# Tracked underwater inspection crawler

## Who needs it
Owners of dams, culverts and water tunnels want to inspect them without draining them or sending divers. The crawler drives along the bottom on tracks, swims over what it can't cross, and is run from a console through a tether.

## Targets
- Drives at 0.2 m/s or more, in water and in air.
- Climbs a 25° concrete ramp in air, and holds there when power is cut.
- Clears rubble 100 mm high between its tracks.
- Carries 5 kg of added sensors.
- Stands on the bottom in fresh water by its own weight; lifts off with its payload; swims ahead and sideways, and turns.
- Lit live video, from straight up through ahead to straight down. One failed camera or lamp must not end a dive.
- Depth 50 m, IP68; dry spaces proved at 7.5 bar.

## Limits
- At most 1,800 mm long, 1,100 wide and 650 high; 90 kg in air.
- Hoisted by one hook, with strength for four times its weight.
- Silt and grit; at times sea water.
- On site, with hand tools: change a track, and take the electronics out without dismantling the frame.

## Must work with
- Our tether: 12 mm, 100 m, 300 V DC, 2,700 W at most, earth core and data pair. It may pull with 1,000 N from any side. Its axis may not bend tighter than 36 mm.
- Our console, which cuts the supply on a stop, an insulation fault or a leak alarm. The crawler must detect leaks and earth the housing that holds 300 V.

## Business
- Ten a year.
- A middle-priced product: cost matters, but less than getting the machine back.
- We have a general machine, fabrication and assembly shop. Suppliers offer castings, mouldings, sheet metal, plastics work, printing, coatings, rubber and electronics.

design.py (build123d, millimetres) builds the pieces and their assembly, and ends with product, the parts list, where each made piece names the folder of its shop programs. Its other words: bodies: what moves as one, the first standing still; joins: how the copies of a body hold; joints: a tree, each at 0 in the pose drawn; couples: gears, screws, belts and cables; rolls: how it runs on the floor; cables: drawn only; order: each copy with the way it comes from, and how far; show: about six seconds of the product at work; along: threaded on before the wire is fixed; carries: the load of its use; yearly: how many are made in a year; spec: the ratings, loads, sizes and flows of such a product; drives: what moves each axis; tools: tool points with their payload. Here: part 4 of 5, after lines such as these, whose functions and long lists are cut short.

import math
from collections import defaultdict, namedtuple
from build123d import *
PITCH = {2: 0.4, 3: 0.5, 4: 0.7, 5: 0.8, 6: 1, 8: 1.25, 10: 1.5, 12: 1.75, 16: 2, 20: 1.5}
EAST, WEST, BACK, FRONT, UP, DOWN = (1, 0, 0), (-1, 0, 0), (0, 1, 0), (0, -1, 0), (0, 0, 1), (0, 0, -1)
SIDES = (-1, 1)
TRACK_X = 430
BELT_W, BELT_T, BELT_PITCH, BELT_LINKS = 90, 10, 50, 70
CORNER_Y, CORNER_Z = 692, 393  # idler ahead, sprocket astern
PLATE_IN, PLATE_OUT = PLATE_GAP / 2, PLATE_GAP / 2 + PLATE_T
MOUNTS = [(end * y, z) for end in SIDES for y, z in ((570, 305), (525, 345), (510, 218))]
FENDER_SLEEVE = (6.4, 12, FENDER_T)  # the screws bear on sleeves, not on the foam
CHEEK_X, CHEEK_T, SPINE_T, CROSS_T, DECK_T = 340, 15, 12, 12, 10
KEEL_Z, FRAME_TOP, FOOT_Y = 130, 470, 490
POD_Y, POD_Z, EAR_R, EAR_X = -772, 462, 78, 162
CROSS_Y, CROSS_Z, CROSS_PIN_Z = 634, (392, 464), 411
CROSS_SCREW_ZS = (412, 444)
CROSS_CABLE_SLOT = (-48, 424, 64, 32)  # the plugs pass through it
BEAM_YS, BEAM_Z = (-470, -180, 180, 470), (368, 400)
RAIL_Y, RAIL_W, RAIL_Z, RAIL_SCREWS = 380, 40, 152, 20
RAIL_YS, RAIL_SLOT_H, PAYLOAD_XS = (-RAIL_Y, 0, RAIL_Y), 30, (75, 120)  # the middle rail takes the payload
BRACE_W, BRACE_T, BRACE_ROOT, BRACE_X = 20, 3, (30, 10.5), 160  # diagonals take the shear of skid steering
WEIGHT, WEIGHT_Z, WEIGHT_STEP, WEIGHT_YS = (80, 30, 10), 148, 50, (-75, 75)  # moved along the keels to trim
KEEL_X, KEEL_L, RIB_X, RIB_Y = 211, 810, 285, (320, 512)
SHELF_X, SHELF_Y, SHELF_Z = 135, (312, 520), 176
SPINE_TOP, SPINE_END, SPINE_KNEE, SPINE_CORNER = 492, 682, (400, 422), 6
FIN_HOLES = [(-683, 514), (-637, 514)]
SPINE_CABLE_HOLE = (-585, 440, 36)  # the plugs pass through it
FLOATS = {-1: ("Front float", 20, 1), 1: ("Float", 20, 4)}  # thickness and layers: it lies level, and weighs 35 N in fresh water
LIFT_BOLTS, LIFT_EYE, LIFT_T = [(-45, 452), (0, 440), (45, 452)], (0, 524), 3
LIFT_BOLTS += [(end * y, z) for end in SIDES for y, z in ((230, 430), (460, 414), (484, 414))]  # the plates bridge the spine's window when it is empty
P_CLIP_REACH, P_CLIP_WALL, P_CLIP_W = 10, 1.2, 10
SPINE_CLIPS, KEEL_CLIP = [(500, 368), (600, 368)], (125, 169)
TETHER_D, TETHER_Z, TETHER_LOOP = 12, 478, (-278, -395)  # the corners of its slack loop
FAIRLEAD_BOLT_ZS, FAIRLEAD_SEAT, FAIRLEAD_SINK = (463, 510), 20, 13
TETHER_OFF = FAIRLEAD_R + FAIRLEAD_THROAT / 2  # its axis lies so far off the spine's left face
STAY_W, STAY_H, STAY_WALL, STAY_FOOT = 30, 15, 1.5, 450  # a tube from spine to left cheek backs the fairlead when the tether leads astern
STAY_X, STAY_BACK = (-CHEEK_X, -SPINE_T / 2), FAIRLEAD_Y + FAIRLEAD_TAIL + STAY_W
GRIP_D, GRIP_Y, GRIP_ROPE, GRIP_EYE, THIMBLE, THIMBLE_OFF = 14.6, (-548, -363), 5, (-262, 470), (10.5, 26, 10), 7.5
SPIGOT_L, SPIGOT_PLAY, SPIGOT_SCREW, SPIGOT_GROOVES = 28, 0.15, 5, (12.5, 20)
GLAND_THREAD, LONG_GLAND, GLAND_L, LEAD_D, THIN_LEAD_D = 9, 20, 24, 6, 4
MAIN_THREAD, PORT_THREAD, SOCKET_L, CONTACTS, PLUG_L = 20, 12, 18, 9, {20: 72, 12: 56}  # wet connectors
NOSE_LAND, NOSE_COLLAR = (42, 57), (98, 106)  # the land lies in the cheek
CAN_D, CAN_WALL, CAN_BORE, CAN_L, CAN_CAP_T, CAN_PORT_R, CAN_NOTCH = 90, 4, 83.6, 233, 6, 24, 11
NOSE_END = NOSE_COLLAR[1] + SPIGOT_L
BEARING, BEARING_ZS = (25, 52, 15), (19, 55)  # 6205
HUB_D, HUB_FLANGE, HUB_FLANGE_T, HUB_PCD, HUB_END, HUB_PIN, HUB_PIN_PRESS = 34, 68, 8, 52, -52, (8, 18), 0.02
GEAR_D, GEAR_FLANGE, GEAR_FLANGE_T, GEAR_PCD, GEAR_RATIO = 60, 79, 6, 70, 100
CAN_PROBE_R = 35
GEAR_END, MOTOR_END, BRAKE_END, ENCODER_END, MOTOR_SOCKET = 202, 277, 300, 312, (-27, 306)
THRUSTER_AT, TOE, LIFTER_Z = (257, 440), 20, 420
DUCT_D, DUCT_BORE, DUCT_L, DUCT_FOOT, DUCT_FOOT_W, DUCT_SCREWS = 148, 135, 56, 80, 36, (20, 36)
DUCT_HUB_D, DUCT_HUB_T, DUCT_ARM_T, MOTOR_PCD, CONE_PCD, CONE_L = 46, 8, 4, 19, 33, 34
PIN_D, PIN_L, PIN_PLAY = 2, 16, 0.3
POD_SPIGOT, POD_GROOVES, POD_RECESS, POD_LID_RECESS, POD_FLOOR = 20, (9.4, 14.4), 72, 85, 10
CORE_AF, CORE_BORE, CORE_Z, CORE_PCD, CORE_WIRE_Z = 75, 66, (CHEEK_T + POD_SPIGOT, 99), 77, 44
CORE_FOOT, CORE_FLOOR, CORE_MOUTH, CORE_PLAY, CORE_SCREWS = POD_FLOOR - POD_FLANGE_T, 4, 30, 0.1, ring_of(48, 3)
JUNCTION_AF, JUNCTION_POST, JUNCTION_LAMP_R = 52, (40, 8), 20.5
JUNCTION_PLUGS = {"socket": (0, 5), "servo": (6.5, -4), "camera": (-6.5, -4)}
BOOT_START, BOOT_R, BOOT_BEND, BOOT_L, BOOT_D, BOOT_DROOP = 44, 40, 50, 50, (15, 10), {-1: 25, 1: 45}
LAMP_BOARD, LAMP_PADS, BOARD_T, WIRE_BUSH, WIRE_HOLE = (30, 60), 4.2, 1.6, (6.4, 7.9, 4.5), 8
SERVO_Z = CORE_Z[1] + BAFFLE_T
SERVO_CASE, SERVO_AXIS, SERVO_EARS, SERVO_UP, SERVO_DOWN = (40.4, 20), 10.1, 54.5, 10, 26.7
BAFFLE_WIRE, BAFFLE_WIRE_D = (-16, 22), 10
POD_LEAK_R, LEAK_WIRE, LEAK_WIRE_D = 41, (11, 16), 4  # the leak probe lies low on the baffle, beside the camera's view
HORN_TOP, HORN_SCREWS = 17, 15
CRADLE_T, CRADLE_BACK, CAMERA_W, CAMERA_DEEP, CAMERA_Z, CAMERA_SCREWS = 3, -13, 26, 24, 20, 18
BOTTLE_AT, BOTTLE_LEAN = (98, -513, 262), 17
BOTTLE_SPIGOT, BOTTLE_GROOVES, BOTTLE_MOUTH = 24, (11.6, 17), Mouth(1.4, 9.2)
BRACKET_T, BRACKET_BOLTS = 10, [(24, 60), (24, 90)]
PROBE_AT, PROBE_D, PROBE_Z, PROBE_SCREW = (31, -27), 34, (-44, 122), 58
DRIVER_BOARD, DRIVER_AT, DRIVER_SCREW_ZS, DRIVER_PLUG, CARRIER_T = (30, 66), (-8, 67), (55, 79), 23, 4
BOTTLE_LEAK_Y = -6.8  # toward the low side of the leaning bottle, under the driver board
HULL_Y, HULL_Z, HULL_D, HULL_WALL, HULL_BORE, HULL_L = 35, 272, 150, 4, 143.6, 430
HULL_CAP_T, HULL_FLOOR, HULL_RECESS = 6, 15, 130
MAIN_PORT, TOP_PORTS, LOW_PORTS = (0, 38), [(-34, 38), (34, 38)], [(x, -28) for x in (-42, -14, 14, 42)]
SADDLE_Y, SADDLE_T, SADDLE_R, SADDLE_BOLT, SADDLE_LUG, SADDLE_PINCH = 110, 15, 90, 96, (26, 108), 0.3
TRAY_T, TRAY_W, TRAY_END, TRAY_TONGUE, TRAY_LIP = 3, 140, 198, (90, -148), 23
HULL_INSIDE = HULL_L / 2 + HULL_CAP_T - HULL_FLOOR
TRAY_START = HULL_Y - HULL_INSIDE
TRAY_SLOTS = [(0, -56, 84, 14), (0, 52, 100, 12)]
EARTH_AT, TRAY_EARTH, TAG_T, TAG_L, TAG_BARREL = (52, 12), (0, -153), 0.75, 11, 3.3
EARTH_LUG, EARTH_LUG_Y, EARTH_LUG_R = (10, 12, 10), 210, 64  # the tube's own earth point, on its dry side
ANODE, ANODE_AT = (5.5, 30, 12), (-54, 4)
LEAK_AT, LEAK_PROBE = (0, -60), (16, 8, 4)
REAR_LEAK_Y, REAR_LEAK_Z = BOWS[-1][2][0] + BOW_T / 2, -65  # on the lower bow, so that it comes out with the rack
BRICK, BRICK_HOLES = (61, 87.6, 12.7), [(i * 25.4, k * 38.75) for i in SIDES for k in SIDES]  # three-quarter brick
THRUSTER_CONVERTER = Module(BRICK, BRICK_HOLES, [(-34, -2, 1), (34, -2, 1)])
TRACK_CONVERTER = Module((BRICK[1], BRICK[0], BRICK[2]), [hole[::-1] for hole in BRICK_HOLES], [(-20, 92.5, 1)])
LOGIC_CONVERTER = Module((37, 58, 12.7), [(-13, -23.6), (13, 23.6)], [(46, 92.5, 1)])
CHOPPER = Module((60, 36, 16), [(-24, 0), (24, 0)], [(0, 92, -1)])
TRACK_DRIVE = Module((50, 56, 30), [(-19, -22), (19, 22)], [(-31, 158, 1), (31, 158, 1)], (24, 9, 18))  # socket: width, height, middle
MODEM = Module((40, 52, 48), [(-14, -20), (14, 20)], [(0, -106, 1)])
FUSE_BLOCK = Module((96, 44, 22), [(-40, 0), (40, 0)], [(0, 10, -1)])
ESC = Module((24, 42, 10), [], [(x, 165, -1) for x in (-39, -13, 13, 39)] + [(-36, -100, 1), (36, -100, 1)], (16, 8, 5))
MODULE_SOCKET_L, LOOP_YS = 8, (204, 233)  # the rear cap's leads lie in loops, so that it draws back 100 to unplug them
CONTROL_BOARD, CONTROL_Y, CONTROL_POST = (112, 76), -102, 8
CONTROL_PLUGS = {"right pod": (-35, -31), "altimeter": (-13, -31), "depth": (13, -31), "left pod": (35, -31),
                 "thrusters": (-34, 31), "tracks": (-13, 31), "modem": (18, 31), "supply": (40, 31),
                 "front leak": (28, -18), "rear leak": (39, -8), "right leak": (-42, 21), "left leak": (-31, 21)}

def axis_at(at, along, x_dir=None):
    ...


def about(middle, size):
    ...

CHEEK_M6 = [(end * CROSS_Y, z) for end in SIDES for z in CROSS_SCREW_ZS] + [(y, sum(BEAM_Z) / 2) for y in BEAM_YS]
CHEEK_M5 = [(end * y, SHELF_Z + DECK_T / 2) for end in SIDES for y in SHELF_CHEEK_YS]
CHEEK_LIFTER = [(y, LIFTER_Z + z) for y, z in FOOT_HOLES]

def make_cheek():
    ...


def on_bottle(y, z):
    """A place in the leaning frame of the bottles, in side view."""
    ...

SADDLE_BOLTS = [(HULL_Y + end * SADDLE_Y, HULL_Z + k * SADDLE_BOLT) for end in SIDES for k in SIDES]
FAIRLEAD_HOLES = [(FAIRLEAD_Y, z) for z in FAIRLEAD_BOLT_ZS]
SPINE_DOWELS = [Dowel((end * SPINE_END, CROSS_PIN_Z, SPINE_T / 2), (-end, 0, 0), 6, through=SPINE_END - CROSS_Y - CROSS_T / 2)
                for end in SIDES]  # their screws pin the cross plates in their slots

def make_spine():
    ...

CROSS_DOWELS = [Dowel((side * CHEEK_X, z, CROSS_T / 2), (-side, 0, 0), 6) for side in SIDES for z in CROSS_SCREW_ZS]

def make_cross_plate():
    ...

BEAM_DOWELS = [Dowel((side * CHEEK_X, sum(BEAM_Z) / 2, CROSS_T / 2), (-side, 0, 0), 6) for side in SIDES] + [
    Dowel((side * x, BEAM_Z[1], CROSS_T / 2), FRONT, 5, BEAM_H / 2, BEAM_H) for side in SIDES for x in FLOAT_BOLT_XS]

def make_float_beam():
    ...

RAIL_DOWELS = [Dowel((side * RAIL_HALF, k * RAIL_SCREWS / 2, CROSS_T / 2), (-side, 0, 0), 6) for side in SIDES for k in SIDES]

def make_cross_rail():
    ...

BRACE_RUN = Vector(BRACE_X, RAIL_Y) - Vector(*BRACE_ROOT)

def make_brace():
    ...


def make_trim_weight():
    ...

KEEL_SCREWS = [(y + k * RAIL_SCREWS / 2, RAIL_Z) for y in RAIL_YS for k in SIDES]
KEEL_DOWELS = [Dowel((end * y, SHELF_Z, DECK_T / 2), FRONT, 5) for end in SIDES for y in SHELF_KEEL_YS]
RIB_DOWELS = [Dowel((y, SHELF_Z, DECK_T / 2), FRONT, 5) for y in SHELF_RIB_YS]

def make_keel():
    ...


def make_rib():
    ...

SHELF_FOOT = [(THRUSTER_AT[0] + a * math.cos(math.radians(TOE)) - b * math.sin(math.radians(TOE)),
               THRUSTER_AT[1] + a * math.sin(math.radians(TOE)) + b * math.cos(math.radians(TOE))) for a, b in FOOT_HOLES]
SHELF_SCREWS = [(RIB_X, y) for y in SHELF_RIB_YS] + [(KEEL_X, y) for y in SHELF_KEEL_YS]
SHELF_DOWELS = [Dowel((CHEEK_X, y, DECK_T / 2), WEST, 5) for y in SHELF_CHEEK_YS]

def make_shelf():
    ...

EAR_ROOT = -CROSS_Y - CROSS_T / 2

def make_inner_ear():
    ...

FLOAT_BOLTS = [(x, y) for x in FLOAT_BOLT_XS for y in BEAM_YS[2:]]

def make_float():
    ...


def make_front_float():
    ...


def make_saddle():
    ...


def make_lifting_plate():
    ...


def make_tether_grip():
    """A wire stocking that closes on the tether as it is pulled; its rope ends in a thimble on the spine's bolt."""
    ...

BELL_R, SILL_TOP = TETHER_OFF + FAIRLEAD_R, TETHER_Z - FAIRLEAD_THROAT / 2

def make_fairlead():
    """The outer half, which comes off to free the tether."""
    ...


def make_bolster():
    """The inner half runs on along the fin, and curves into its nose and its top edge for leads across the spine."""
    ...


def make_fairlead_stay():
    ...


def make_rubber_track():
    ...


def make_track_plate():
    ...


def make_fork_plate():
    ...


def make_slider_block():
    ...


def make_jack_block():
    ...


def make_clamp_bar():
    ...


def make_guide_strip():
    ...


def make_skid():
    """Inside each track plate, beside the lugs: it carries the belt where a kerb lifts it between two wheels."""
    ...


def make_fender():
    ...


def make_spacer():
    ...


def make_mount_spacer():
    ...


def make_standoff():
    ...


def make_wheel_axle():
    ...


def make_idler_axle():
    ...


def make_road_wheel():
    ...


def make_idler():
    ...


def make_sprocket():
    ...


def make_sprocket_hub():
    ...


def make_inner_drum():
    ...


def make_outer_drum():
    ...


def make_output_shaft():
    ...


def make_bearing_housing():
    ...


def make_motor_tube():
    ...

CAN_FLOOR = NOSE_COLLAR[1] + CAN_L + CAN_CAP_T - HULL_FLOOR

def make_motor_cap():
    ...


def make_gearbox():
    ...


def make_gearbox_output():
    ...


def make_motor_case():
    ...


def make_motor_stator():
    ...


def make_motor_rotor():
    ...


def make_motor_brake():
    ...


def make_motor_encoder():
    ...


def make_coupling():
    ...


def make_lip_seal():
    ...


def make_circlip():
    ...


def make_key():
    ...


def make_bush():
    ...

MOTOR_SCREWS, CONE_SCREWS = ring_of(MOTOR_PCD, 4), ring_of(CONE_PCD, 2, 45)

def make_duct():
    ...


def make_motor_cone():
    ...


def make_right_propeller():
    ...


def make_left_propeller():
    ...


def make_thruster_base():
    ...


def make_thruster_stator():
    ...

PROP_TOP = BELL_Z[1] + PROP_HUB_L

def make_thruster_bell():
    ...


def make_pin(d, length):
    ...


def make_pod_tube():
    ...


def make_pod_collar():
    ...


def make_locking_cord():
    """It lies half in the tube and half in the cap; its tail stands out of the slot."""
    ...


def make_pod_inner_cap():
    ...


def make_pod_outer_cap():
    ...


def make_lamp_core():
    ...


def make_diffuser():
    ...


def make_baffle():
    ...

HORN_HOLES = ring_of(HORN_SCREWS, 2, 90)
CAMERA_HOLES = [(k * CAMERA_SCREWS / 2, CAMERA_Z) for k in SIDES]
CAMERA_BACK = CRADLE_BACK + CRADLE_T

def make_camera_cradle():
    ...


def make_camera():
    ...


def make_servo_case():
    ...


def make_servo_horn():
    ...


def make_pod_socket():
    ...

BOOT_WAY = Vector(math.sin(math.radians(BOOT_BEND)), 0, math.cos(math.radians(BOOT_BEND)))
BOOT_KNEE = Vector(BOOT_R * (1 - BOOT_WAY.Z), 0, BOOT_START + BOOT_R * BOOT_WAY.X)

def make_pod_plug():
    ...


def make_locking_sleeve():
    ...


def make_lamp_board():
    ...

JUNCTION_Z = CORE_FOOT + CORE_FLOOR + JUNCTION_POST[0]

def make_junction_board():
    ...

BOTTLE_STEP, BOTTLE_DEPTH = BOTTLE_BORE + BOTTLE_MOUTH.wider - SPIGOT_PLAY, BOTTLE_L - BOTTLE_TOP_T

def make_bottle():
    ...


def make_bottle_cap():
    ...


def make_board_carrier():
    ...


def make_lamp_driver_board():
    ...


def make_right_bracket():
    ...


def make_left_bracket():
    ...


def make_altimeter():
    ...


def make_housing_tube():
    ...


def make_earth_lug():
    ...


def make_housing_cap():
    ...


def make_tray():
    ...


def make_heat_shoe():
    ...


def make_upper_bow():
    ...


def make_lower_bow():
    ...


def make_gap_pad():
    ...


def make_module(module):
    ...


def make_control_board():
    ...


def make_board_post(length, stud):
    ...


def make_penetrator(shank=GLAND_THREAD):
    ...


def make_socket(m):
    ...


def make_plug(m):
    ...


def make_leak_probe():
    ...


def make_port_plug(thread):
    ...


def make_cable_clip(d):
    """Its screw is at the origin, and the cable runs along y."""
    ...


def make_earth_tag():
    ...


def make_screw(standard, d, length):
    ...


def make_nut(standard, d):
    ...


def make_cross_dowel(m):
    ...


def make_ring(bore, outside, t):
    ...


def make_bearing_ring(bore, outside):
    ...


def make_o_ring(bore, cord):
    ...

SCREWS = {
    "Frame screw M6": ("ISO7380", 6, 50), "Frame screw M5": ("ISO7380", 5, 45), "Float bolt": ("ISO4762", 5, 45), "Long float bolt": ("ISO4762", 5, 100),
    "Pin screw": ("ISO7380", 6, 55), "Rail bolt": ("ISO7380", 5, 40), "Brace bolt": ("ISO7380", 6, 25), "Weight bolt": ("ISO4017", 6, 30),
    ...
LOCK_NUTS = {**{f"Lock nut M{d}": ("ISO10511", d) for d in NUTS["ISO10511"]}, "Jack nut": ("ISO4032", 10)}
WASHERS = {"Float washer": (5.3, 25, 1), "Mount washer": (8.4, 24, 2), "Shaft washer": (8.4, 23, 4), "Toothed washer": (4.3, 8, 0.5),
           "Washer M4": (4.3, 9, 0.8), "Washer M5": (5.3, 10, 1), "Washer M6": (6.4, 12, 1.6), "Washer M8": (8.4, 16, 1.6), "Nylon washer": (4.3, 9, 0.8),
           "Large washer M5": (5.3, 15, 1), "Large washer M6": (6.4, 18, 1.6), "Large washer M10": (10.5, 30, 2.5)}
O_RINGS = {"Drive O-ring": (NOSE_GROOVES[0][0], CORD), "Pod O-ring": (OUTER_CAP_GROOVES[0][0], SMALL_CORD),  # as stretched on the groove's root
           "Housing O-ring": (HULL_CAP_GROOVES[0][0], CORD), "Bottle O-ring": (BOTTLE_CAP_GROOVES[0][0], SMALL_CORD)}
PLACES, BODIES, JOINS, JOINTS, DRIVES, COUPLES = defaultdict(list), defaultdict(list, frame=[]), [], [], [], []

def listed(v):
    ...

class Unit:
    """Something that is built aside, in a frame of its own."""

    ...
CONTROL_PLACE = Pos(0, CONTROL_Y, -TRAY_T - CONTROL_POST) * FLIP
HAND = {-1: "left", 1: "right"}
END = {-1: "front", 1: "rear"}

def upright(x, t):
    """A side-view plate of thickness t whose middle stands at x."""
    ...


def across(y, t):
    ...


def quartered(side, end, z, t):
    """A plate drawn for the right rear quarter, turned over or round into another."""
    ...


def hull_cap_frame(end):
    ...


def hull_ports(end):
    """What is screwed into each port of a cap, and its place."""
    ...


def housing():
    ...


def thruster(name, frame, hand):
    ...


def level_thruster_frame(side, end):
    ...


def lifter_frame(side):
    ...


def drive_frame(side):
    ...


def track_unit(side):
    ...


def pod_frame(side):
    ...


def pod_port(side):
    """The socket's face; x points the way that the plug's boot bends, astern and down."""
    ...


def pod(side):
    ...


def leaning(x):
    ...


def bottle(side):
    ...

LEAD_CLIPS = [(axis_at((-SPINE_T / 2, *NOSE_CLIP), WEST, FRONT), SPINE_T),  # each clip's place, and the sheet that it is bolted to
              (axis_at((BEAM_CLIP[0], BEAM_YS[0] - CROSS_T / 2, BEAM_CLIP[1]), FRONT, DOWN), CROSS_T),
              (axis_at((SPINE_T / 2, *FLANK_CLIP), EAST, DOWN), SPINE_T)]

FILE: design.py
def crawler():
    main = Unit("crawler")

    def bolt(screw, nut, points, head, tail, washers=(None, None)):
        main.fit(screw, [(head, y, z) for y, z in points], WEST, washer=washers[0])
        main.fit(nut, [(tail, y, z) for y, z in points], EAST, washer=washers[1])

    skin, under_rails, on_rails = SPINE_T / 2, *about(RAIL_Z, CROSS_T)
    main.plate("Spine", upright(0, SPINE_T), SPINE_DOWELS)
    for side in SIDES:
        main.put("Lifting plate", upright(side * (skin + LIFT_T / 2), LIFT_T), (side, 0, 0), 100)
        main.take(bottle(side), (side, 0, 0), 100)
    bolt("Lifting bolt", "Lock nut M8", LIFT_BOLTS, -skin - LIFT_T, skin + LIFT_T)
    bolt("Bracket bolt", "Lock nut M5", [on_bottle(*p) for p in BRACKET_BOLTS], -skin - BRACKET_T, skin + BRACKET_T)
    for side in SIDES:
        main.put("Cable clip", [axis_at((side * skin, y, z), (side, 0, 0), DOWN) for y, z in SPINE_CLIPS], (side, 0, 0), 100)
    bolt("Band screw", "Lock nut M4", SPINE_CLIPS, *about(0, SPINE_T + 4 * P_CLIP_WALL))
    for end in SIDES:
        main.plate("Cross plate", across(end * CROSS_Y, CROSS_T), CROSS_DOWELS, EAST, CHEEK_X + 150)
        main.fit("Pin screw", [(0, end * SPINE_END, CROSS_PIN_Z)], (0, end, 0), washer="Washer M6")
    for y in BEAM_YS:
        main.plate("Float beam", across(y, CROSS_T), BEAM_DOWELS, EAST, CHEEK_X + 150)
    main.put("Fairlead stay", Pos(sum(STAY_X) / 2, STAY_BACK - STAY_W / 2, STAY_FOOT + STAY_H / 2), WEST, 20)  # the left cheek shuts it in
    main.put("Bolster", upright(-skin, 0), WEST, 150)
    main.fit("Long foot screw", [(skin, *at) for at in FIN_HOLES], EAST)
    main.put("Fairlead", upright(-skin, 0), WEST, 150)
    main.put("Washer M6", [axis_at((-skin - TETHER_OFF - FAIRLEAD_SEAT, *at), WEST) for at in FAIRLEAD_HOLES], WEST, BELL_R)
    bolt("Fairlead bolt", "Lock nut M6", FAIRLEAD_HOLES, -skin - TETHER_OFF - FAIRLEAD_SEAT - WASHERS["Washer M6"][2], skin, (None, "Large washer M6"))
    main.fit("Large washer M10", [(-skin, *GRIP_EYE)], WEST)
    main.put("Tether grip", upright(-skin - TETHER_OFF, 0), WEST, 150)
    bolt("Grip bolt", "Lock nut M10", [GRIP_EYE], -skin - THIMBLE_OFF - THIMBLE[2] / 2, skin, ["Large washer M10"] * 2)
    for place, sheet in LEAD_CLIPS:
        clip = Unit("lead clip", place)
        clip.put("Lead clip", Location(), UP, 10)
        clip.fit("Lead clip screw", [(0, 0, -sheet)], DOWN)
        clip.fit("Lock nut M4", [(0, 0, 2 * P_CLIP_WALL)], UP)
        main.steps += clip.steps
    for y in RAIL_YS:
        main.plate("Cross rail", Pos(0, y, under_rails), RAIL_DOWELS, EAST, CHEEK_X)
    main.fit("Rail bolt", [(0, y, KEEL_Z) for y in RAIL_YS], DOWN, washer="Washer M5")
    main.fit("Large washer M5", [(0, y, on_rails) for y in RAIL_YS], UP)
    main.put("Lock nut M5", [Pos(0, y, on_rails + WASHERS["Large washer M5"][2]) for y in RAIL_YS], path=[[0, 0, 10.5], [40, 0, 0]])
    for side in SIDES:
        for end in SIDES:
            ends = [(side * x, end * y) for x, y in (BRACE_ROOT, (BRACE_X, RAIL_Y))]
            main.put("Brace", axis_at((*ends[0], under_rails - BRACE_T), UP, (side * BRACE_RUN.X, end * BRACE_RUN.Y, 0)), DOWN, 30)
            main.fit("Brace bolt", [(*p, under_rails - BRACE_T) for p in ends], DOWN)
            main.fit("Lock nut M6", [(*p, on_rails) for p in ends], UP, washer="Large washer M6")
    for side in SIDES:
        out, inward = (side, 0, 0), (-side, 0, 0)
        keel, (inside, outside) = Unit(f"{HAND[side]} keel"), about(KEEL_X, DECK_T)
        keel.plate("Keel", upright(side * KEEL_X, DECK_T), KEEL_DOWELS)
        keel.put("Cable clip", axis_at((side * inside, *KEEL_CLIP), inward, UP), inward, 10)
        keel.fit("Clip screw", [(side * outside, *KEEL_CLIP)], out)
        keel.fit("Lock nut M4", [(side * (inside - 2 * P_CLIP_WALL), *KEEL_CLIP)], inward)
        keel.put("Trim weight", [upright(side * (outside + WEIGHT[2] / 2), WEIGHT[2]) * Pos(y, WEIGHT_Z) for y in WEIGHT_YS], out, 10)
        holes = [(y + k * WEIGHT_STEP / 2, WEIGHT_Z) for y in WEIGHT_YS for k in SIDES]
        keel.fit("Weight bolt", [(side * (outside + WEIGHT[2]), *p) for p in holes], out)
        keel.fit("Lock nut M6", [(side * inside, *p) for p in holes], inward, washer="Large washer M6")
        main.take(keel, out, 150)
        main.frame_screws(6, [(side * outside, y, z) for y, z in KEEL_SCREWS], out)
        for end in SIDES:
            shelf = Unit(f"{END[end]} {HAND[side]} shelf")
            shelf.plate("Shelf", quartered(side, end, SHELF_Z, DECK_T), SHELF_DOWELS)
            shelf.plate("Rib", axis_at((side * RIB_X - end * DECK_T / 2, 0, 0), (end, 0, 0), (0, end, 0)), RIB_DOWELS, DOWN, 10)
            shelf.frame_screws(5, [(side * x, end * y, SHELF_Z + DECK_T) for x, y in SHELF_SCREWS[:2]], UP)
            main.take(shelf, out, 220)
            main.frame_screws(5, [(side * x, end * y, SHELF_Z + DECK_T) for x, y in SHELF_SCREWS[2:]], UP)
        main.put("Cheek", upright(side * (CHEEK_X + CHEEK_T / 2), CHEEK_T), out, 20)
        for m, points in ((6, CHEEK_M6), (5, CHEEK_M5)):
            main.frame_screws(m, [(side * (CHEEK_X + CHEEK_T), y, z) for y, z in points], out)
        main.take(thruster(f"{HAND[side]} vertical thruster", lifter_frame(side), side), UP, 200)
        main.fit("Long foot screw", [(side * (CHEEK_X + CHEEK_T), y, z) for y, z in CHEEK_LIFTER], out)
        main.take(pod(side), path=[[-side * (CHEEK_T + 1), 0, 0], [0, -220, 0]])
        main.frame_screws(6, [(side * (EAR_X + CHEEK_T / 2), EAR_ROOT + CROSS_T, z) for z in CROSS_SCREW_ZS], BACK)
        main.step([main.copy(piece, pod_frame(side) * pod_port(side)) for piece in ("Pod plug", "Locking sleeve")], inward, 20)
    for side in SIDES:
        out, inward = (side, 0, 0), (-side, 0, 0)
        main.put("Standoff", [axis_at((side * (CHEEK_X + CHEEK_T), y, z), out) for y, z in MOUNTS], out, 20)
        main.take(track_unit(side), out, 340)
        main.fit("Mount bolt", [(side * CHEEK_X, y, z) for y, z in MOUNTS], inward, washer="Mount washer")
    for side in SIDES:
        for end in SIDES:
            main.take(thruster(f"{END[end]} {HAND[side]} thruster", level_thruster_frame(side, end), side * end),
                      path=[[0, 0, 6], [-side * 35, 0, 0], [0, end * 150, 0], [0, end * 300, -300]])
            main.fit("Foot screw", [(side * x, end * y, SHELF_Z) for x, y in SHELF_FOOT], DOWN)
            slab, thick, layers = FLOATS[end]
            deck = BEAM_Z[1] + layers * thick
            for z in range(BEAM_Z[1], deck, thick):
                main.put(slab, quartered(side, end, z, thick), UP, 200)
            main.fit("Float bolt" if end < 0 else "Long float bolt", [(side * x, end * y, deck) for x, y in FLOAT_BOLTS], UP, washer="Float washer")
    main.take(housing(), path=[[HULL_D / 2 + SPINE_T, 0, 0], [0, 1000, 0]])  # unplugged, it slides out astern for service, between the tracks
    for side in SIDES:
        main.put("Saddle", [axis_at((0, HULL_Y + end * SADDLE_Y + side * SADDLE_T / 2, HULL_Z), (0, -side, 0), (side, 0, 0)) for end in SIDES],
                 (side, 0, 0), 80)
    for side, piece in zip(SIDES, ("Saddle bolt", "Lock nut M6")):  # they are reached from above, between the floats
        main.fit(piece, [(side * SADDLE_LUG[0], y, z) for y, z in SADDLE_BOLTS], (side, 0, 0), washer="Washer M6",
                 path=[[side * 120, 0, 0], [0, -HULL_Y, 0], [0, 0, 400]])
    for end in SIDES:
        for piece, place in hull_ports(end):
            if piece.endswith("socket"):
                main.put(piece.replace("socket", "plug"), hull_cap_frame(end) * place, (0, end, 0), 15)
    return main.steps


def copies(piece, shape=None):
    """Every copy of a piece in its place; standard parts are made from their tables."""
    if shape is None:
        makers = (SCREWS, make_screw), (LOCK_NUTS, make_nut), (WASHERS, make_ring), (O_RINGS, make_o_ring)
        shape = next(make(*table[piece]) for table, make in makers if piece in table)
    return [place * shape for place in PLACES[piece]]


ORDER = crawler()

# ================================================================ cables
CABLES, BEND = [], 3.6  # bends are so many diameters in radius, before sweep widens them, and tighter where the runs are short


def cable(d, corners, frame=Location(), finish="black rubber", sweep=1, onto=None):
    """Straight runs between the corners, joined by arcs; sweep widens them, and onto is the moving body that carries the last point."""
    points = [(frame * Pos(*p)).position for p in corners]
    sweeps = sweep if isinstance(sweep, list) else [sweep] * len(points)
    ways = [(b - a).normalized() for a, b in zip(points, points[1:])]
    turns = [0] + [math.tan(math.radians(a.get_angle(b)) / 2) for a, b in zip(ways, ways[1:])] + [0]
    room = [0.94 * (b - a).length / max(s + t, 1e-6) for a, b, s, t in zip(points, points[1:], turns, turns[1:])]
    stations = [(points[0], ways[0])]
    for k in range(1, len(ways)):
        reach = min(sweeps[k - 1] * BEND * d, room[k - 1], room[k]) * turns[k]
        stations += [(points[k] - ways[k - 1] * reach, ways[k - 1]), (points[k] + ways[k] * reach, ways[k])]
    route = [["frame", [round(c, 1) for c in p], listed(way)] for p, way in stations + [(points[-1], ways[-1])]]
    route[-1][0] = onto or "frame"
    CABLES.append({"d": d, "finish": finish, "through": route})


def port(x, height, end, out):
    """A place on the axis of a housing socket, so far outside the cap's floor."""
    return x, HULL_Y + end * (HULL_INSIDE + out), HULL_Z + height


def to_plug(x, height, end, run=50, m=PORT_THREAD):
    """A lead's last straight run, through its plug to the contacts."""
    return [port(x, height, end, HULL_FLOOR + out) for out in (PLUG_L[m] + run, CONTACTS)]


def from_boot(side):
    return [tuple((pod_frame(side) * pod_port(side) * Pos(BOOT_KNEE + BOOT_WAY * (BOOT_L + out))).position) for out in (0, 16)]


def at_bottle(x, y, z):
    return x, *on_bottle(y, z)


def at_plug(name, height=0):
    return tuple((Pos(0, 0, HULL_Z) * CONTROL_PLACE * Pos(*CONTROL_PLUGS[name], BOARD_T + height)).position)


def wet_cables():
    """Each lead is potted into its unit and ends in a plug; a thruster's plug is wired on once its lead is through the hub."""
    high, low, lane, clipped = MAIN_PORT[1], LOW_PORTS[0][1], -SPINE_T / 2 - TETHER_OFF, LEAD_D / 2 + P_CLIP_WALL
    cable(TETHER_D, [(213, -1350, 6.5), (70, -1175, 6.5), (-15, -1000, 85), (-22, -800, 378), (lane, -672, TETHER_Z), (lane, TETHER_LOOP[0], TETHER_Z),
                     (lane, TETHER_LOOP[1], HULL_Z + high), *to_plug(0, high, -1, 14, MAIN_THREAD)],
          finish="#c8b432 rubber", sweep=[5, 5, 5, 2, 1, 1, 1])  # slack between the grip and the plug
    slot_z, hole = CROSS_CABLE_SLOT[1], SPINE_CABLE_HOLE
    cable(LEAD_D, [*from_boot(-1), (-56, -670, slot_z - 4), (-45, hole[0], hole[1]),
                   at_bottle(-BOTTLE_AT[0], 0, 190), at_bottle(-BOTTLE_AT[0], 0, BOTTLE_DEPTH)], sweep=2)
    cable(LEAD_D, [*from_boot(1), (-34, -700, slot_z - 4), (-34, hole[0], hole[1] + 4), (20, hole[0], hole[1] + 4),
                   at_bottle(BOTTLE_AT[0], 0, 190), at_bottle(BOTTLE_AT[0], 0, BOTTLE_DEPTH)], sweep=2)
    nose, beam, flank = ((place * Pos(P_CLIP_REACH, 0, THIN_LEAD_D / 2 + P_CLIP_WALL)).position for place, _ in LEAD_CLIPS)
    cable(THIN_LEAD_D, [at_bottle(*PROBE_AT, PROBE_Z[1] + 10), (PROBE_AT[0], hole[0] - 7, hole[1] - 6), (-23, hole[0] - 7, hole[1] - 6),
                        (-23, nose.Y, slot_z - 3), (nose.X, nose.Y, nose.Z + 18), (nose.X, nose.Y, 318), (70, -640, 280), (135, -585, 322),
                        (140, beam.Y, beam.Z), (85, beam.Y, beam.Z), (flank.X, beam.Y, flank.Z), (flank.X, flank.Y + 30, flank.Z),
                        *to_plug(LOW_PORTS[2][0], low, -1, 35)], sweep=[4, 4, 4, 1, 4, 4, 4, 1, 2, 2, 2, 2])
    for side in SIDES:
        x, outer, inner, top = side * BOTTLE_AT[0], side * LOW_PORTS[3][0], side * LOW_PORTS[2][0], side * TOP_PORTS[1][0]
        cable(LEAD_D, [at_bottle(x, 0, BOTTLE_SPIGOT + CARRIER_T), at_bottle(x, 0, -105), (x, -335, 164), *to_plug(outer, low, -1, 40)], sweep=3)
        for end, to, height in ((-1, top, high), (1, outer, low)):
            axis = [tuple((level_thruster_frame(side, end) * Pos(0, 0, z - DUCT_L / 2)).position) for z in (DUCT_HUB_T, -CONE_L - 40)]
            cable(LEAD_D, [*axis, *to_plug(to, height, end, 35)], sweep=[1, 2])
        motor = side * (CHEEK_X - DUCT_FOOT)
        keel = side * (KEEL_X - DECK_T / 2 - clipped), KEEL_CLIP[1] + P_CLIP_REACH
        cable(LEAD_D, [(motor, 0, LIFTER_Z - DUCT_L / 2 + DUCT_HUB_T), (motor, 0, 300), (keel[0] - side * 6, 40, 210), (keel[0], KEEL_CLIP[0] - 45, keel[1]),
                       (keel[0], KEEL_CLIP[0] + 60, keel[1]), (side * 110, 310, 205), (side * 90, 385, 215), *to_plug(inner, low, 1, 75)], sweep=2)
        spine = [(side * (SPINE_T / 2 + clipped), y + run, z - P_CLIP_REACH) for (y, z), run in zip(SPINE_CLIPS, (-50, 25))]
        cable(LEAD_D, [(side * (TRACK_X - PLATE_IN - CAN_FLOOR), CORNER_Y, CORNER_Z - CAN_PORT_R), (spine[0][0], CORNER_Y, CORNER_Z - CAN_PORT_R),
                       *spine[::-1], *to_plug(top, high, 1)])


def rack_wires():
    tray, red, orange, grey, earth = Pos(0, 0, HULL_Z), "red plastic", "orange plastic", "grey plastic", "green-yellow plastic"
    (_, near, *_), (_, far, *_) = TRAY_SLOTS
    modem, fuses = about(MODEM.places[0][1], MODEM.size[1]), about(FUSE_BLOCK.places[0][1], FUSE_BLOCK.size[1])
    drives, controllers = about(TRACK_DRIVE.places[0][1], TRACK_DRIVE.size[1]), about(ESC.places[0][1], ESC.size[1])
    lid, high, low, (fore, aft) = BRICK[2], MAIN_PORT[1], LOW_PORTS[0][1], LOOP_YS
    bow, stern = about(HULL_Y, 2 * (HULL_INSIDE + HULL_FLOOR + CONTACTS))  # the sockets' tails start at their contacts
    barrel = WASHERS["Toothed washer"][2] + TAG_BARREL / 2
    front, rear = [(end * EARTH_AT[0], HULL_Y + end * (HULL_INSIDE - barrel), EARTH_AT[1] + TAG_L) for end in SIDES]
    cable(1.8, [front, (*front[:2], 33), (-42, -150, 48), (-12, -147, 45), (-12, modem[0], 45)], tray, earth)
    cable(1.8, [(TAG_L, TRAY_EARTH[1], barrel), (19, TRAY_EARTH[1], barrel), (14, -147, 45), (14, modem[0], 45)], tray, earth)
    cable(1.8, [rear, (50, rear[1], 33), (40, 212, 38), (40, 130, 38), (28, 130, 46), (28, 205, 46), (14, 205, 46), (14, modem[1], 46)], tray, earth)
    lug = 0, EARTH_LUG_Y + barrel, EARTH_LUG_R - TAG_L
    cable(1.8, [lug, (*lug[:2], 42), (-14, 195, 46), (-14, modem[1], 46)], tray, earth)
    cable(8, [(0, bow, high), (0, modem[0], high)], tray, orange)
    cable(4, [(-5, modem[1], 42), (-5, 70, 42), (-5, 70, lid)], tray, orange)
    cable(3, [(5, modem[1], 42), (5, 25, 42), (34, 70, 42), (34, 70, lid)], tray, orange)
    for x in (-45, 11):
        cable(4, [(x, 100, lid), (x, 100, 27), (x, drives[0], 27)], tray, red)
    cable(3, [(-20, 73, lid), (-20, 73, 26), (-20, far, 26), (-20, far, -14), (-20, CHOPPER.places[0][1] - CHOPPER.size[1] / 2, -14)], tray, red)
    for side in SIDES:
        def mirrored(points):
            return [(side * x, y, z) for x, y, z in points]

        cable(4, mirrored([(13, modem[1], 36), (13, -36, 36), (13, -36, lid)]), tray, orange)
        for x, finish in ((27, "black plastic"), (33, red)):
            cable(5, mirrored([(x, far - 34, lid), (x, far - 34, 34), (x, far, 34), (x, far, -21), (x, fuses[1], -21)]), tray, finish)
        cable(4, mirrored([(35, fuses[0], -19), (35, near, -19), (35, near, 30), (35, near - 32, 30), (35, near - 32, ESC.size[2])]), tray, red)
        cable(4, mirrored([(41, fuses[1], -8), (41, controllers[0], -8)]), tray, red)
        cable(4, mirrored([(10, fuses[1], -22), (10, 116, -22), (10, 134, -8), (10, controllers[0], -8)]), tray, red)
        x, y, _ = ESC.places[-1]
        cable(4, mirrored([(TOP_PORTS[1][0], bow, high), (TOP_PORTS[1][0], -157, high), (x, -145, ESC.socket[2]),
                           (x, y - ESC.size[1] / 2 - MODULE_SOCKET_L, ESC.socket[2])]), tray, orange)
        below = -TRAY_T - ESC.socket[2]
        for start, lane, turn, (x, z) in ((LOW_PORTS[2], 6, 30, (ESC.places[2][0], below)), (LOW_PORTS[3], 47, 26, (ESC.places[3][0], below)),
                                          (TOP_PORTS[1], 22, -18, (TRACK_DRIVE.places[1][0], TRACK_DRIVE.socket[2]))):
            cable(4, mirrored([(start[0], stern, start[1]), (lane, fore, start[1]), (lane, fore, turn), (x, aft, turn), (x, aft, z),
                               (x, drives[1] + MODULE_SOCKET_L, z)]), tray, orange)
    for name, (x, _) in zip(("left pod", "depth", "altimeter", "right pod"), LOW_PORTS):
        start = HULL_FLOOR + (-GLAND_THREAD if name == "depth" else CONTACTS)
        cable(3, [port(x, low, -1, start), port(x, low, -1, -8), at_plug(name, 24), at_plug(name)], finish=grey)
    probe = LEAK_AT[0], TRAY_START + LEAK_PROBE[2], HULL_Z + LEAK_AT[1]
    cable(2, [probe, (probe[0], -150, probe[2]), at_plug("front leak", 38), at_plug("front leak")], finish=grey)
    probe, lane = (0, REAR_LEAK_Y + LEAK_PROBE[2], HULL_Z + REAR_LEAK_Z), at_plug("rear leak", 34)
    cable(2, [probe, (0, probe[1] + 10, probe[2]), (0, probe[1] + 10, lane[2]), (0, near, lane[2]), lane, at_plug("rear leak")], finish=grey)
    for side in SIDES:  # each drive's leak pair goes on from its controller's terminals
        name, x = f"{HAND[side]} leak", side * 26
        cable(2, [at_plug(name), at_plug(name, 30), (x, near, HULL_Z - 43), (x, near, HULL_Z + 16), (side * 53, near + 40, HULL_Z + 16),
                  (side * 53, drives[0], HULL_Z + 16)], finish=grey)
    cable(3, [at_plug("supply"), at_plug("supply", 24), (-40, -25, HULL_Z - 37),
              *[(47, y, HULL_Z + z) for y, z in ((far, -36), (far, 26), (80, 26), (80, lid))]], finish=red)
    cable(3, [at_plug("thrusters"), at_plug("thrusters", 24), (43, -40, HULL_Z - 30), (43, fuses[0], HULL_Z - 14)], finish=grey)
    for name, x, y in (("modem", -6, modem[1]), ("tracks", 19, drives[0])):
        cable(2.5, [at_plug(name), at_plug(name, 24), (x, near + 3, HULL_Z - 37), (x, near, HULL_Z + 20), (x, y, HULL_Z + 20)], finish="blue plastic")
    cable(2.5, [(side * (TRACK_DRIVE.places[1][0] - TRACK_DRIVE.size[0] / 2), TRACK_DRIVE.places[0][1], 20) for side in SIDES], tray, "blue plastic")


def unit_wires(side):
    motor, (x, z) = drive_frame(side), MOTOR_SOCKET
    cable(4, [(0, -CAN_PORT_R, CAN_FLOOR), (0, -CAN_PORT_R, z), (-x, -CAN_PORT_R, z), (-x, -x, z), (x, -x, z), (x, 8, z)], motor, "grey plastic")  # slack
    cable(3, [(x, -8, z), (x, -20, z), (-26, -24, MOTOR_END - 2), (-22, -18, MOTOR_END - 20)], motor, "orange plastic")
    for y, finish in ((-1, "red plastic"), (1, "black plastic")):
        cable(1.2, [(x - 4, y, z - 5), (x - 4, y, BRAKE_END - 10), (-24, y, BRAKE_END - 10)], motor, finish, 2)
    near, far = NOSE_END + GEAR_FLANGE_T + LEAK_PROBE[2], NOSE_COLLAR[1] + CAN_L - SPIGOT_L - LEAK_PROBE[2]
    cable(2, [(-3, -CAN_PROBE_R, near), (-3, -CAN_PROBE_R, near + 12), (-33, -16, GEAR_END), (-33, -16, BRAKE_END - 22), (x - 3, -5, BRAKE_END - 8),
              (x - 3, -5, z - 5)], motor, "grey plastic")  # the two leak probes share a pair of the drive's lead
    cable(2, [(3, -CAN_PROBE_R, far), (3, -CAN_PROBE_R, far - 12), (17, -26, far - 12), (17, -26, far + 12), (0, -CAN_PORT_R, CAN_FLOOR - 5),
              (0, -CAN_PORT_R, CAN_FLOOR)], motor, "grey plastic")
    lamp, top = pod_frame(side), JUNCTION_Z + BOARD_T
    plugs, gap = JUNCTION_PLUGS, JUNCTION_AF / 2 + 3.8
    cable(3.5, [(0, 0, CORE_FOOT + 2), (0, 0, 18), (8, gap - 1, 30), (8, gap - 1, 72), (*plugs["socket"], 72), (*plugs["socket"], top)], lamp, "grey plastic")
    for facet in range(30, 360, 60):
        for y, finish in ((-LAMP_PADS / 2, "red plastic"), (LAMP_PADS / 2, "black plastic")):
            cable(1.4, [(JUNCTION_LAMP_R, 0.6 * y, top), (JUNCTION_LAMP_R, 0.6 * y, 64), (gap, y, 64), (gap, y, CORE_WIRE_Z), (CORE_AF / 2, y, CORE_WIRE_Z)],
                  lamp * Rot(0, 0, facet), finish)
    for k, finish in ((-1, "black plastic"), (0, "red plastic"), (1, "orange plastic")):
        x, y = plugs["servo"][0] + 2.5 * k, plugs["servo"][1]
        cable(1.2, [(x, y, top), (x, y, 66 + k), (2 * k - 22, -8, 70 + 2 * k), (2 * k - 22, -8, SERVO_Z - SERVO_DOWN)], lamp, finish)
    crown = SERVO_Z + HORN_TOP + CAMERA_Z + CAMERA_W / 2
    cable(2.5, [(*plugs["camera"], top), (*plugs["camera"], 60), (*BAFFLE_WIRE, 76), (*BAFFLE_WIRE, crown + 17), (0, 0, crown + 17), (0, 0, crown)], lamp,
          "black plastic", 1.4, f"{HAND[side]} camera")
    probe, hole = (0, side * POD_LEAK_R), (LEAK_WIRE[0], side * LEAK_WIRE[1])
    cable(2, [(*probe, SERVO_Z + LEAK_PROBE[2]), (*probe, SERVO_Z + 12), (*hole, SERVO_Z + 12), (*hole, top)], lamp, "grey plastic")
    flask, face, (lower, upper) = leaning(side * BOTTLE_AT[0]), DRIVER_AT[0] + BOARD_T, about(DRIVER_AT[1], 2 * DRIVER_PLUG)
    cable(2.5, [(0, 0, BOTTLE_SPIGOT + CARRIER_T), (0, 0, lower - 7), (0, face, lower)], flask, "grey plastic")
    cable(2.5, [(0, 0, BOTTLE_DEPTH), (0, 0, BOTTLE_DEPTH - 5), (9, 12, upper), (9, 12, 36), (-9, 12, 36), (-9, 12, upper), (-4, face, upper)],
          flask, "grey plastic")  # folded slack lets the bottle lift clear of the plug
    level = BOTTLE_SPIGOT + CARRIER_T + LEAK_PROBE[2] / 2
    cable(1.2, [(5, BOTTLE_LEAK_Y + LEAK_PROBE[1] / 2, level), (5, 3, level), (5, 3, lower - 2), (5, face, lower - 2)], flask, "grey plastic")


wet_cables()
rack_wires()
unit_wires(-1)
unit_wires(1)

if __name__ == "__main__":
    assembly = Compound(children=[
        *copies("Spine", make_spine()),  # Spine
        *copies("Cheek", make_cheek()),  # Cheek
        *copies("Cross plate", make_cross_plate()),  # Cross plate
        *copies("Float beam", make_float_beam()),  # Float beam
        *copies("Cross rail", make_cross_rail()),  # Cross rail
        *copies("Brace", make_brace()),  # Brace
        *copies("Trim weight", make_trim_weight()),  # Trim weight
        *copies("Keel", make_keel()),  # Keel
        *copies("Rib", make_rib()),  # Rib
        *copies("Shelf", make_shelf()),  # Shelf
        *copies("Inner ear", make_inner_ear()),  # Inner ear
        *copies("Float", make_float()),  # Float
        *copies("Front float", make_front_float()),  # Front float
        *copies("Saddle", make_saddle()),  # Saddle
        *copies("Lifting plate", make_lifting_plate()),  # Lifting plate
        *copies("Tether grip", make_tether_grip()),  # Tether grip
        *copies("Fairlead", make_fairlead()),  # Fairlead
        *copies("Bolster", make_bolster()),  # Bolster
        *copies("Fairlead stay", make_fairlead_stay()),  # Fairlead stay
        *copies("Track plate", make_track_plate()),  # Track plate
        *copies("Fork plate", make_fork_plate()),  # Fork plate
        *copies("Slider block", make_slider_block()),  # Slider block
        *copies("Jack block", make_jack_block()),  # Jack block
        *copies("Clamp bar", make_clamp_bar()),  # Clamp bar
        *copies("Guide strip", make_guide_strip()),  # Guide strip
        *copies("Skid", make_skid()),  # Skid
        *copies("Fender", make_fender()),  # Fender
        *copies("Fender sleeve", make_ring(*FENDER_SLEEVE)),  # Fender sleeve
        *copies("Spacer", make_spacer()),  # Spacer
        *copies("Mount spacer", make_mount_spacer()),  # Mount spacer
        *copies("Standoff", make_standoff()),  # Standoff
        *copies("Wheel axle", make_wheel_axle()),  # Wheel axle
        *copies("Idler axle", make_idler_axle()),  # Idler axle
        *copies("Road wheel", make_road_wheel()),  # Road wheel
        *copies("Idler", make_idler()),  # Idler
        *copies("Rubber track", make_rubber_track()),  # Rubber track
        *copies("Sprocket", make_sprocket()),  # Sprocket
        *copies("Sprocket hub", make_sprocket_hub()),  # Sprocket hub
        *copies("Inner drum", make_inner_drum()),  # Inner drum
        *copies("Outer drum", make_outer_drum()),  # Outer drum
        *copies("Sprocket pin", make_pin(*HUB_PIN)),  # Sprocket pin
        *copies("Output shaft", make_output_shaft()),  # Output shaft
        *copies("Bearing housing", make_bearing_housing()),  # Bearing housing
        *copies("Motor tube", make_motor_tube()),  # Motor tube
        *copies("Motor cap", make_motor_cap()),  # Motor cap
        *copies("Gearbox", make_gearbox()),  # Gearbox
        *copies("Gearbox output", make_gearbox_output()),  # Gearbox output
        *copies("Motor case", make_motor_case()),  # Motor case
        *copies("Motor stator", make_motor_stator()),  # Motor stator
        *copies("Motor rotor", make_motor_rotor()),  # Motor rotor
        *copies("Motor brake", make_motor_brake()),  # Motor brake
        *copies("Motor encoder", make_motor_encoder()),  # Motor encoder
        *copies("Coupling", make_coupling()),  # Coupling
        *copies("Lip seal", make_lip_seal()),  # Lip seal
        *copies("Circlip", make_circlip()),  # Circlip
        *copies("Duct", make_duct()),  # Duct
        *copies("Motor cone", make_motor_cone()),  # Motor cone
        *copies("Right propeller", make_right_propeller()),  # Right propeller
        *copies("Left propeller", make_left_propeller()),  # Left propeller

        *copies("Thruster stator", make_thruster_stator()),  # Thruster stator
        *copies("Pod tube", make_pod_tube()),  # Pod tube
        *copies("Pod collar", make_pod_collar()),  # Pod collar
        *copies("Locking cord", make_locking_cord()),  # Locking cord
        *copies("Pod inner cap", make_pod_inner_cap()),  # Pod inner cap
        *copies("Pod outer cap", make_pod_outer_cap()),  # Pod outer cap
        *copies("Lamp core", make_lamp_core()),  # Lamp core
        *copies("Diffuser", make_diffuser()),  # Diffuser
        *copies("Baffle", make_baffle()),  # Baffle
        *copies("Camera cradle", make_camera_cradle()),  # Camera cradle
        *copies("Camera", make_camera()),  # Camera
        *copies("Servo case", make_servo_case()),  # Servo case
        *copies("Servo horn", make_servo_horn()),  # Servo horn
        *copies("Pod socket", make_pod_socket()),  # Pod socket
        *copies("Pod plug", make_pod_plug()),  # Pod plug
        *copies("Locking sleeve", make_locking_sleeve()),  # Locking sleeve
        *copies("Lamp board", make_lamp_board()),  # Lamp board
        *copies("Junction board", make_junction_board()),  # Junction board
        *copies("Junction post", make_board_post(*JUNCTION_POST)),  # Junction post
        *copies("Bottle", make_bottle()),  # Bottle
        *copies("Bottle cap", make_bottle_cap()),  # Bottle cap
        *copies("Board carrier", make_board_carrier()),  # Board carrier
        *copies("Lamp driver board", make_lamp_driver_board()),  # Lamp driver board
        *copies("Right bracket", make_right_bracket()),  # Right bracket
        *copies("Left bracket", make_left_bracket()),  # Left bracket
        *copies("Altimeter", make_altimeter()),  # Altimeter
        *copies("Housing tube", make_housing_tube()),  # Housing tube
        *copies("Housing cap", make_housing_cap()),  # Housing cap
        *copies("Tray", make_tray()),  # Tray
        *copies("Heat shoe", make_heat_shoe()),  # Heat shoe
        *copies("Upper bow", make_upper_bow()),  # Upper bow
        *copies("Lower bow", make_lower_bow()),  # Lower bow
        *copies("Earth lug", make_earth_lug()),  # Earth lug
        *copies("Anode", make_ring(*ANODE)),  # Anode
        *copies("Gap pad", make_gap_pad()),  # Gap pad
        *copies("Earth tag", make_earth_tag()),  # Earth tag
        *copies("Cable clip", make_cable_clip(LEAD_D)),  # Cable clip
        *copies("Lead clip", make_cable_clip(THIN_LEAD_D)),  # Lead clip
        *copies("Drive pin", make_pin(PIN_D, PIN_L)),  # Drive pin
        *copies("Long penetrator", make_penetrator(LONG_GLAND)),  # Long penetrator
        *copies("Control board", make_control_board()),  # Control board
        *copies("Board post", make_board_post(CONTROL_POST, 6)),  # Board post
        *copies("Penetrator", make_penetrator()),  # Penetrator
        *copies("Thruster motor base", make_thruster_base()),  # Thruster motor base
        *copies("Thruster rotor", make_thruster_bell()),  # Thruster rotor
        *copies("Wheel bush", make_bush()),  # Wheel bush
        *copies("Wire bush", make_ring(*WIRE_BUSH)),  # Wire bush
        *copies("Sprocket key", make_key()),  # Sprocket key
        *copies("Coupling key", make_key()),  # Coupling key
        *copies("Bearing inner ring", make_bearing_ring(BEARING[0], 33.6)),  # Bearing inner ring
        *copies("Bearing outer ring", make_bearing_ring(34.2, BEARING[1])),  # Bearing outer ring
        *copies("Tether socket", make_socket(MAIN_THREAD)),  # Tether socket
        *copies("Tether plug", make_plug(MAIN_THREAD)),  # Tether plug
        *copies("Thruster socket", make_socket(PORT_THREAD)),  # Thruster socket
        *copies("Thruster plug", make_plug(PORT_THREAD)),  # Thruster plug
        *copies("Drive socket", make_socket(PORT_THREAD)),  # Drive socket
        *copies("Drive plug", make_plug(PORT_THREAD)),  # Drive plug
        *copies("Signal socket", make_socket(PORT_THREAD)),  # Signal socket
        *copies("Signal plug", make_plug(PORT_THREAD)),  # Signal plug
        *copies("Vent plug", make_port_plug(MAIN_THREAD)),  # Vent plug
        *copies("Test plug", make_port_plug(10)),  # Test plug
        *copies("Depth sensor", make_port_plug(PORT_THREAD)),  # Depth sensor
        *copies("Leak probe", make_leak_probe()),  # Leak probe
        *copies("Track converter", make_module(TRACK_CONVERTER)),  # Track converter
        *copies("Thruster converter", make_module(THRUSTER_CONVERTER)),  # Thruster converter
        *copies("Logic converter", make_module(LOGIC_CONVERTER)),  # Logic converter
        *copies("Brake chopper", make_module(CHOPPER)),  # Brake chopper
        *copies("Track drive", make_module(TRACK_DRIVE)),  # Track drive
        *copies("Tether modem", make_module(MODEM)),  # Tether modem
        *copies("Fuse block", make_module(FUSE_BLOCK)),  # Fuse block
        *copies("Thruster controller", make_module(ESC)),  # Thruster controller
        *copies("Cross dowel M5", make_cross_dowel(5)),  # Cross dowel M5
        *copies("Cross dowel M6", make_cross_dowel(6)),  # Cross dowel M6
        *copies("Frame screw M6"),  # Frame screw M6
        *copies("Frame screw M5"),  # Frame screw M5
        *copies("Float bolt"),  # Float bolt
        *copies("Long float bolt"),  # Long float bolt
        *copies("Pin screw"),  # Pin screw
        *copies("Rail bolt"),  # Rail bolt
        *copies("Brace bolt"),  # Brace bolt
        *copies("Weight bolt"),  # Weight bolt
        *copies("Saddle bolt"),  # Saddle bolt
        *copies("Lifting bolt"),  # Lifting bolt
        *copies("Grip bolt"),  # Grip bolt
        *copies("Fairlead bolt"),  # Fairlead bolt
        *copies("Bracket bolt"),  # Bracket bolt
        *copies("Band screw"),  # Band screw
        *copies("Clip screw"),  # Clip screw
        *copies("Plate screw"),  # Plate screw
        *copies("Slider screw"),  # Slider screw
        *copies("Clamp screw"),  # Clamp screw
        *copies("Fender screw"),  # Fender screw
        *copies("Axle screw"),  # Axle screw
        *copies("Strip screw"),  # Strip screw
        *copies("Anode screw"),  # Anode screw
        *copies("Lead clip screw"),  # Lead clip screw
        *copies("Mount bolt"),  # Mount bolt
        *copies("Jack screw"),  # Jack screw
        *copies("Shaft screw"),  # Shaft screw
        *copies("Flange screw"),  # Flange screw
        *copies("Sprocket screw"),  # Sprocket screw
        *copies("Drum screw"),  # Drum screw
        *copies("Gearbox screw"),  # Gearbox screw
        *copies("Tube screw"),  # Tube screw
        *copies("Earth screw"),  # Earth screw
        *copies("Pod screw"),  # Pod screw
        *copies("Seal screw"),  # Seal screw
        *copies("Screw M3x12"),  # Screw M3x12
        *copies("Screw M3x10"),  # Screw M3x10
        *copies("Screw M3x8"),  # Screw M3x8
        *copies("Screw M3x6"),  # Screw M3x6
        *copies("Module screw"),  # Module screw
        *copies("Camera screw"),  # Camera screw
        *copies("Foot screw"),  # Foot screw
        *copies("Long foot screw"),  # Long foot screw
        *copies("Tapping screw"),  # Tapping screw
        *copies("Board screw"),  # Board screw
        *copies("Lock nut M4"),  # Lock nut M4
        *copies("Lock nut M5"),  # Lock nut M5
        *copies("Lock nut M6"),  # Lock nut M6
        *copies("Lock nut M8"),  # Lock nut M8
        *copies("Lock nut M10"),  # Lock nut M10
        *copies("Jack nut"),  # Jack nut
        *copies("Float washer"),  # Float washer
        *copies("Mount washer"),  # Mount washer
        *copies("Shaft washer"),  # Shaft washer
        *copies("Washer M4"),  # Washer M4
        *copies("Washer M5"),  # Washer M5
        *copies("Washer M6"),  # Washer M6
        *copies("Washer M8"),  # Washer M8
        *copies("Large washer M5"),  # Large washer M5
        *copies("Large washer M6"),  # Large washer M6
        *copies("Large washer M10"),  # Large washer M10
        *copies("Toothed washer"),  # Toothed washer
        *copies("Nylon washer"),  # Nylon washer
        *copies("Drive O-ring"),  # Drive O-ring
        *copies("Pod O-ring"),  # Pod O-ring
        *copies("Housing O-ring"),  # Housing O-ring
        *copies("Bottle O-ring"),  # Bottle O-ring
    ])

YELLOW, WHITE, BLACK = "#d8cf18 plastic", "#ecebe4 plastic", "black plastic"
GREY, SILVER, HARD, STEEL = "#8d928c anodised aluminium", "anodised aluminium", "black anodised", "stainless steel"
ALU, SHEET, A4, POM = "aluminium 6061-T6", "aluminium 5052-H32", "stainless steel 316", "acetal (POM)"
MADE = {
    **dict.fromkeys(["Spine", "Cheek", "Cross plate", "Float beam", "Cross rail", "Keel", "Rib", "Shelf", "Inner ear", "Saddle"], ("HDPE", YELLOW)),
    **dict.fromkeys(["Track plate", "Fork plate", "Brace"], (SHEET, GREY)),
    **dict.fromkeys(["Slider block", "Jack block", "Clamp bar", "Spacer", "Mount spacer", "Standoff", "Pod inner cap", "Lamp core"], (ALU, SILVER)),
    **dict.fromkeys(["Bearing housing", "Motor tube", "Motor cap", "Bottle", "Housing tube", "Earth lug", "Housing cap"], (ALU, HARD)),
    **dict.fromkeys(["Lifting plate", "Wheel axle", "Idler axle", "Sprocket hub", "Trim weight"], (A4, STEEL)),
    **dict.fromkeys(["Idler", "Sprocket", "Inner drum", "Outer drum"], (POM, BLACK)),
    "Baffle": ("phenolic laminate", BLACK),  # the leak probe's adhesive wouldn't hold on acetal
    **dict.fromkeys(["Upper bow", "Lower bow"], ("phenolic laminate", "brown plastic")),  # cotton-based: it doesn't creep on the hot tray
    **dict.fromkeys(["Duct", "Right bracket", "Left bracket"], ("PETG", WHITE)),
    **dict.fromkeys(["Motor cone", "Camera cradle", "Board carrier"], ("ASA", BLACK)), "Fairlead": ("ASA", YELLOW), "Bolster": ("PETG", YELLOW),
    **dict.fromkeys(["Right propeller", "Left propeller"], ("PETG", BLACK)),
    **dict.fromkeys(["Lamp driver board", "Control board", "Junction board"], ("FR4", "green")),
    "Lamp board": ("FR4", "white"), "Guide strip": ("HDPE", WHITE), "Road wheel": (POM, "#b9bbb2 plastic"), "Bottle cap": (POM, WHITE),
    # Rigid closed-cell PVC buoyancy foam, 150 kg/m3, rated for 150 m of water
    **dict.fromkeys(["Float", "Front float"], ("foam", "#c9c21c plastic")), "Fender": ("foam", YELLOW),
    "Output shaft": (A4, "chrome"), "Pod collar": ("acrylic", "clear"),
    "Pod tube": ("acrylic", "clear"), "Diffuser": ("acrylic", "#ffffff plastic"), "Pod outer cap": (ALU, GREY), "Tray": (SHEET, "aluminium"),
    "Heat shoe": (ALU, "aluminium"), "Skid": ("HDPE", BLACK), "Fairlead stay": (ALU, SILVER)}


def thread(d, start, end, male=False, pitch=None):
    return {"male": male, "d": d, "pitch": pitch or PITCH[d], "from": list(start), "to": list(end)}


def bought(name, material, finish, grams, *threads):
    return {"bought": name, "material": material, "finish": finish, "grams": grams, **({"threads": list(threads)} if threads else {})}


def module_of(name, module, finish, grams):
    return bought(name, "aluminium", finish, grams, *[thread(3, (x, y, 0), (x, y, 7)) for x, y in module.holes])


def port_thread(d, length=GLAND_THREAD):
    return thread(d, (0, 0, 0), (0, 0, -length), True)


def connector(name, rating, m, grams):
    """A bulkhead socket and its plug."""
    sleeve = (0, 0, 8), (0, 0, SOCKET_L)
    return {f"{name} socket": bought(f"underwater bulkhead socket M{m}, {rating}, keyed, with face O-ring, 100 m", "aluminium", HARD, grams[0],
                                     port_thread(m, HULL_FLOOR), thread(m + 4, (0, 0, 6), sleeve[1], True, 1.5)),
            f"{name} plug": bought(f"underwater cable plug, {rating}, keyed, with locking sleeve M{m + 4}, 100 m", "rubber CR and acetal", BLACK, grams[1],
                                   thread(m + 4, *sleeve, False, 1.5))}


GEARMOTOR = "planetary gearbox 60 mm 100:1 with brushless motor 48 V 200 W 3000 rpm, spring brake and magnetic encoder"
OUTRUNNER = "flooded brushless outrunner motor 3517, 190 KV, 16 V 160 W, 300 W peak, potted stator, cross-drilled shaft"
SERVO, CONNECTOR = "servo standard 55 g, metal gears, 1.5 N m, 5 V, with round horn", "underwater cable plug, 8 pins, 5 A, with locking sleeve"
BOUGHT = {
    "Rubber track": bought(f"endless rubber track belt {BELT_W} x {BELT_PITCH} x {BELT_LINKS}", "rubber", "black rubber", 5000),
    "Gearbox": bought(GEARMOTOR, "steel", "steel", 620), "Gearbox output": bought(GEARMOTOR, "steel", "steel", 480),
    "Motor case": bought(GEARMOTOR, "aluminium", HARD, 200), "Motor stator": bought(GEARMOTOR, "copper on silicon steel", "copper", 480),
    "Motor rotor": bought(GEARMOTOR, "steel with neodymium magnets", "nickel", 220), "Motor brake": bought(GEARMOTOR, "steel", "zinc steel", 200),
    "Motor encoder": bought(GEARMOTOR, "PBT-GF30", BLACK, 20),
    "Coupling": bought("rigid sleeve coupling 35 x 57, bore 20 with keyway, 200 N m", "steel", "blackened steel", 280),
    "Lip seal": bought("rotary shaft seal 24 x 40 x 7, pressure type, 10 bar, NBR", "rubber NBR", "black rubber", 12),
    "Circlip": bought("bore circlip DIN 472 52 x 2, groove 55 x 2.15", "spring steel", "blackened spring steel", 8.5),
    **dict.fromkeys(["Sprocket key", "Coupling key"], bought("parallel key DIN6885 A 6 x 6 x 28, stainless", A4, STEEL, 7.5)),
    "Bearing inner ring": {"bought": "BEARING 6205"}, "Bearing outer ring": {"bought": "BEARING 6205"},
    "Tether grip": bought("stainless cable stocking for 10-15 cable, offset eye with thimble, 8 kN breaking load", A4, STEEL, 90),
    "Locking cord": bought("nylon locking cord 2.5 x 315", "PA6", WHITE, 1.8),
    "Wheel bush": bought("flanged plain bush 16 x 18 x 12, flange 24, plastic", "filled pa6 with solid lubricant", "dark grey plastic", 1.2),
    "Fender sleeve": bought("aluminium spacer sleeve 6.4 x 12 x 24, anodised", "aluminium", SILVER, 5.2),
    "Wire bush": bought("insulating cable bush 6.4 x 7.9 x 4.5, nylon", "PA6", WHITE, 0.1),
    "Thruster motor base": bought(OUTRUNNER, "aluminium", HARD, 20, *[thread(3, (x, y, DUCT_HUB_T), (x, y, DUCT_HUB_T + 4.5)) for x, y in MOTOR_SCREWS]),
    "Thruster stator": bought(OUTRUNNER, "copper on silicon steel, potted in epoxy", "copper", 80),
    "Thruster rotor": bought(OUTRUNNER, "stainless steel with coated magnets", HARD, 75, thread(6, (0, 0, PROP_TOP - 2), (0, 0, PROP_TOP + 8.5), True)),
    "Servo case": bought(SERVO, "PA6-GF30", BLACK, 53),
    "Servo horn": bought(SERVO, "aluminium", "aluminium", 4, *[thread(3, (x, y, HORN_TOP), (x, y, HORN_TOP - 3.5)) for x, y in HORN_HOLES]),
    "Camera": bought("camera module 1080p, 26 x 26, M12 lens, 5 V 1 W", "aluminium", "aluminium", 30,
                     *[thread(2, (CAMERA_BACK, y, z), (CAMERA_BACK + 5, y, z)) for y, z in CAMERA_HOLES]),
    "Pod socket": bought("underwater bulkhead socket M16, 8 pins, 5 A, with face O-ring", A4, STEEL, 60, port_thread(16, POD_FLOOR + 2),
                         thread(20, (0, 0, 9), (0, 0, 24), True, 1.5)),
    "Pod plug": bought(CONNECTOR, "rubber CR", "black rubber", 25),
    "Locking sleeve": bought(CONNECTOR, A4, STEEL, 40, thread(20, (0, 0, 12), (0, 0, 24), False, 1.5)),
    "Altimeter": bought("echo altimeter 500 kHz, 34 x 166, 16 V 1 W, 100 m", POM, WHITE, 220),
    "Penetrator": bought("potted cable gland M10 for 6 cable, with face O-ring, 100 m", "aluminium", HARD, 12, port_thread(10)),
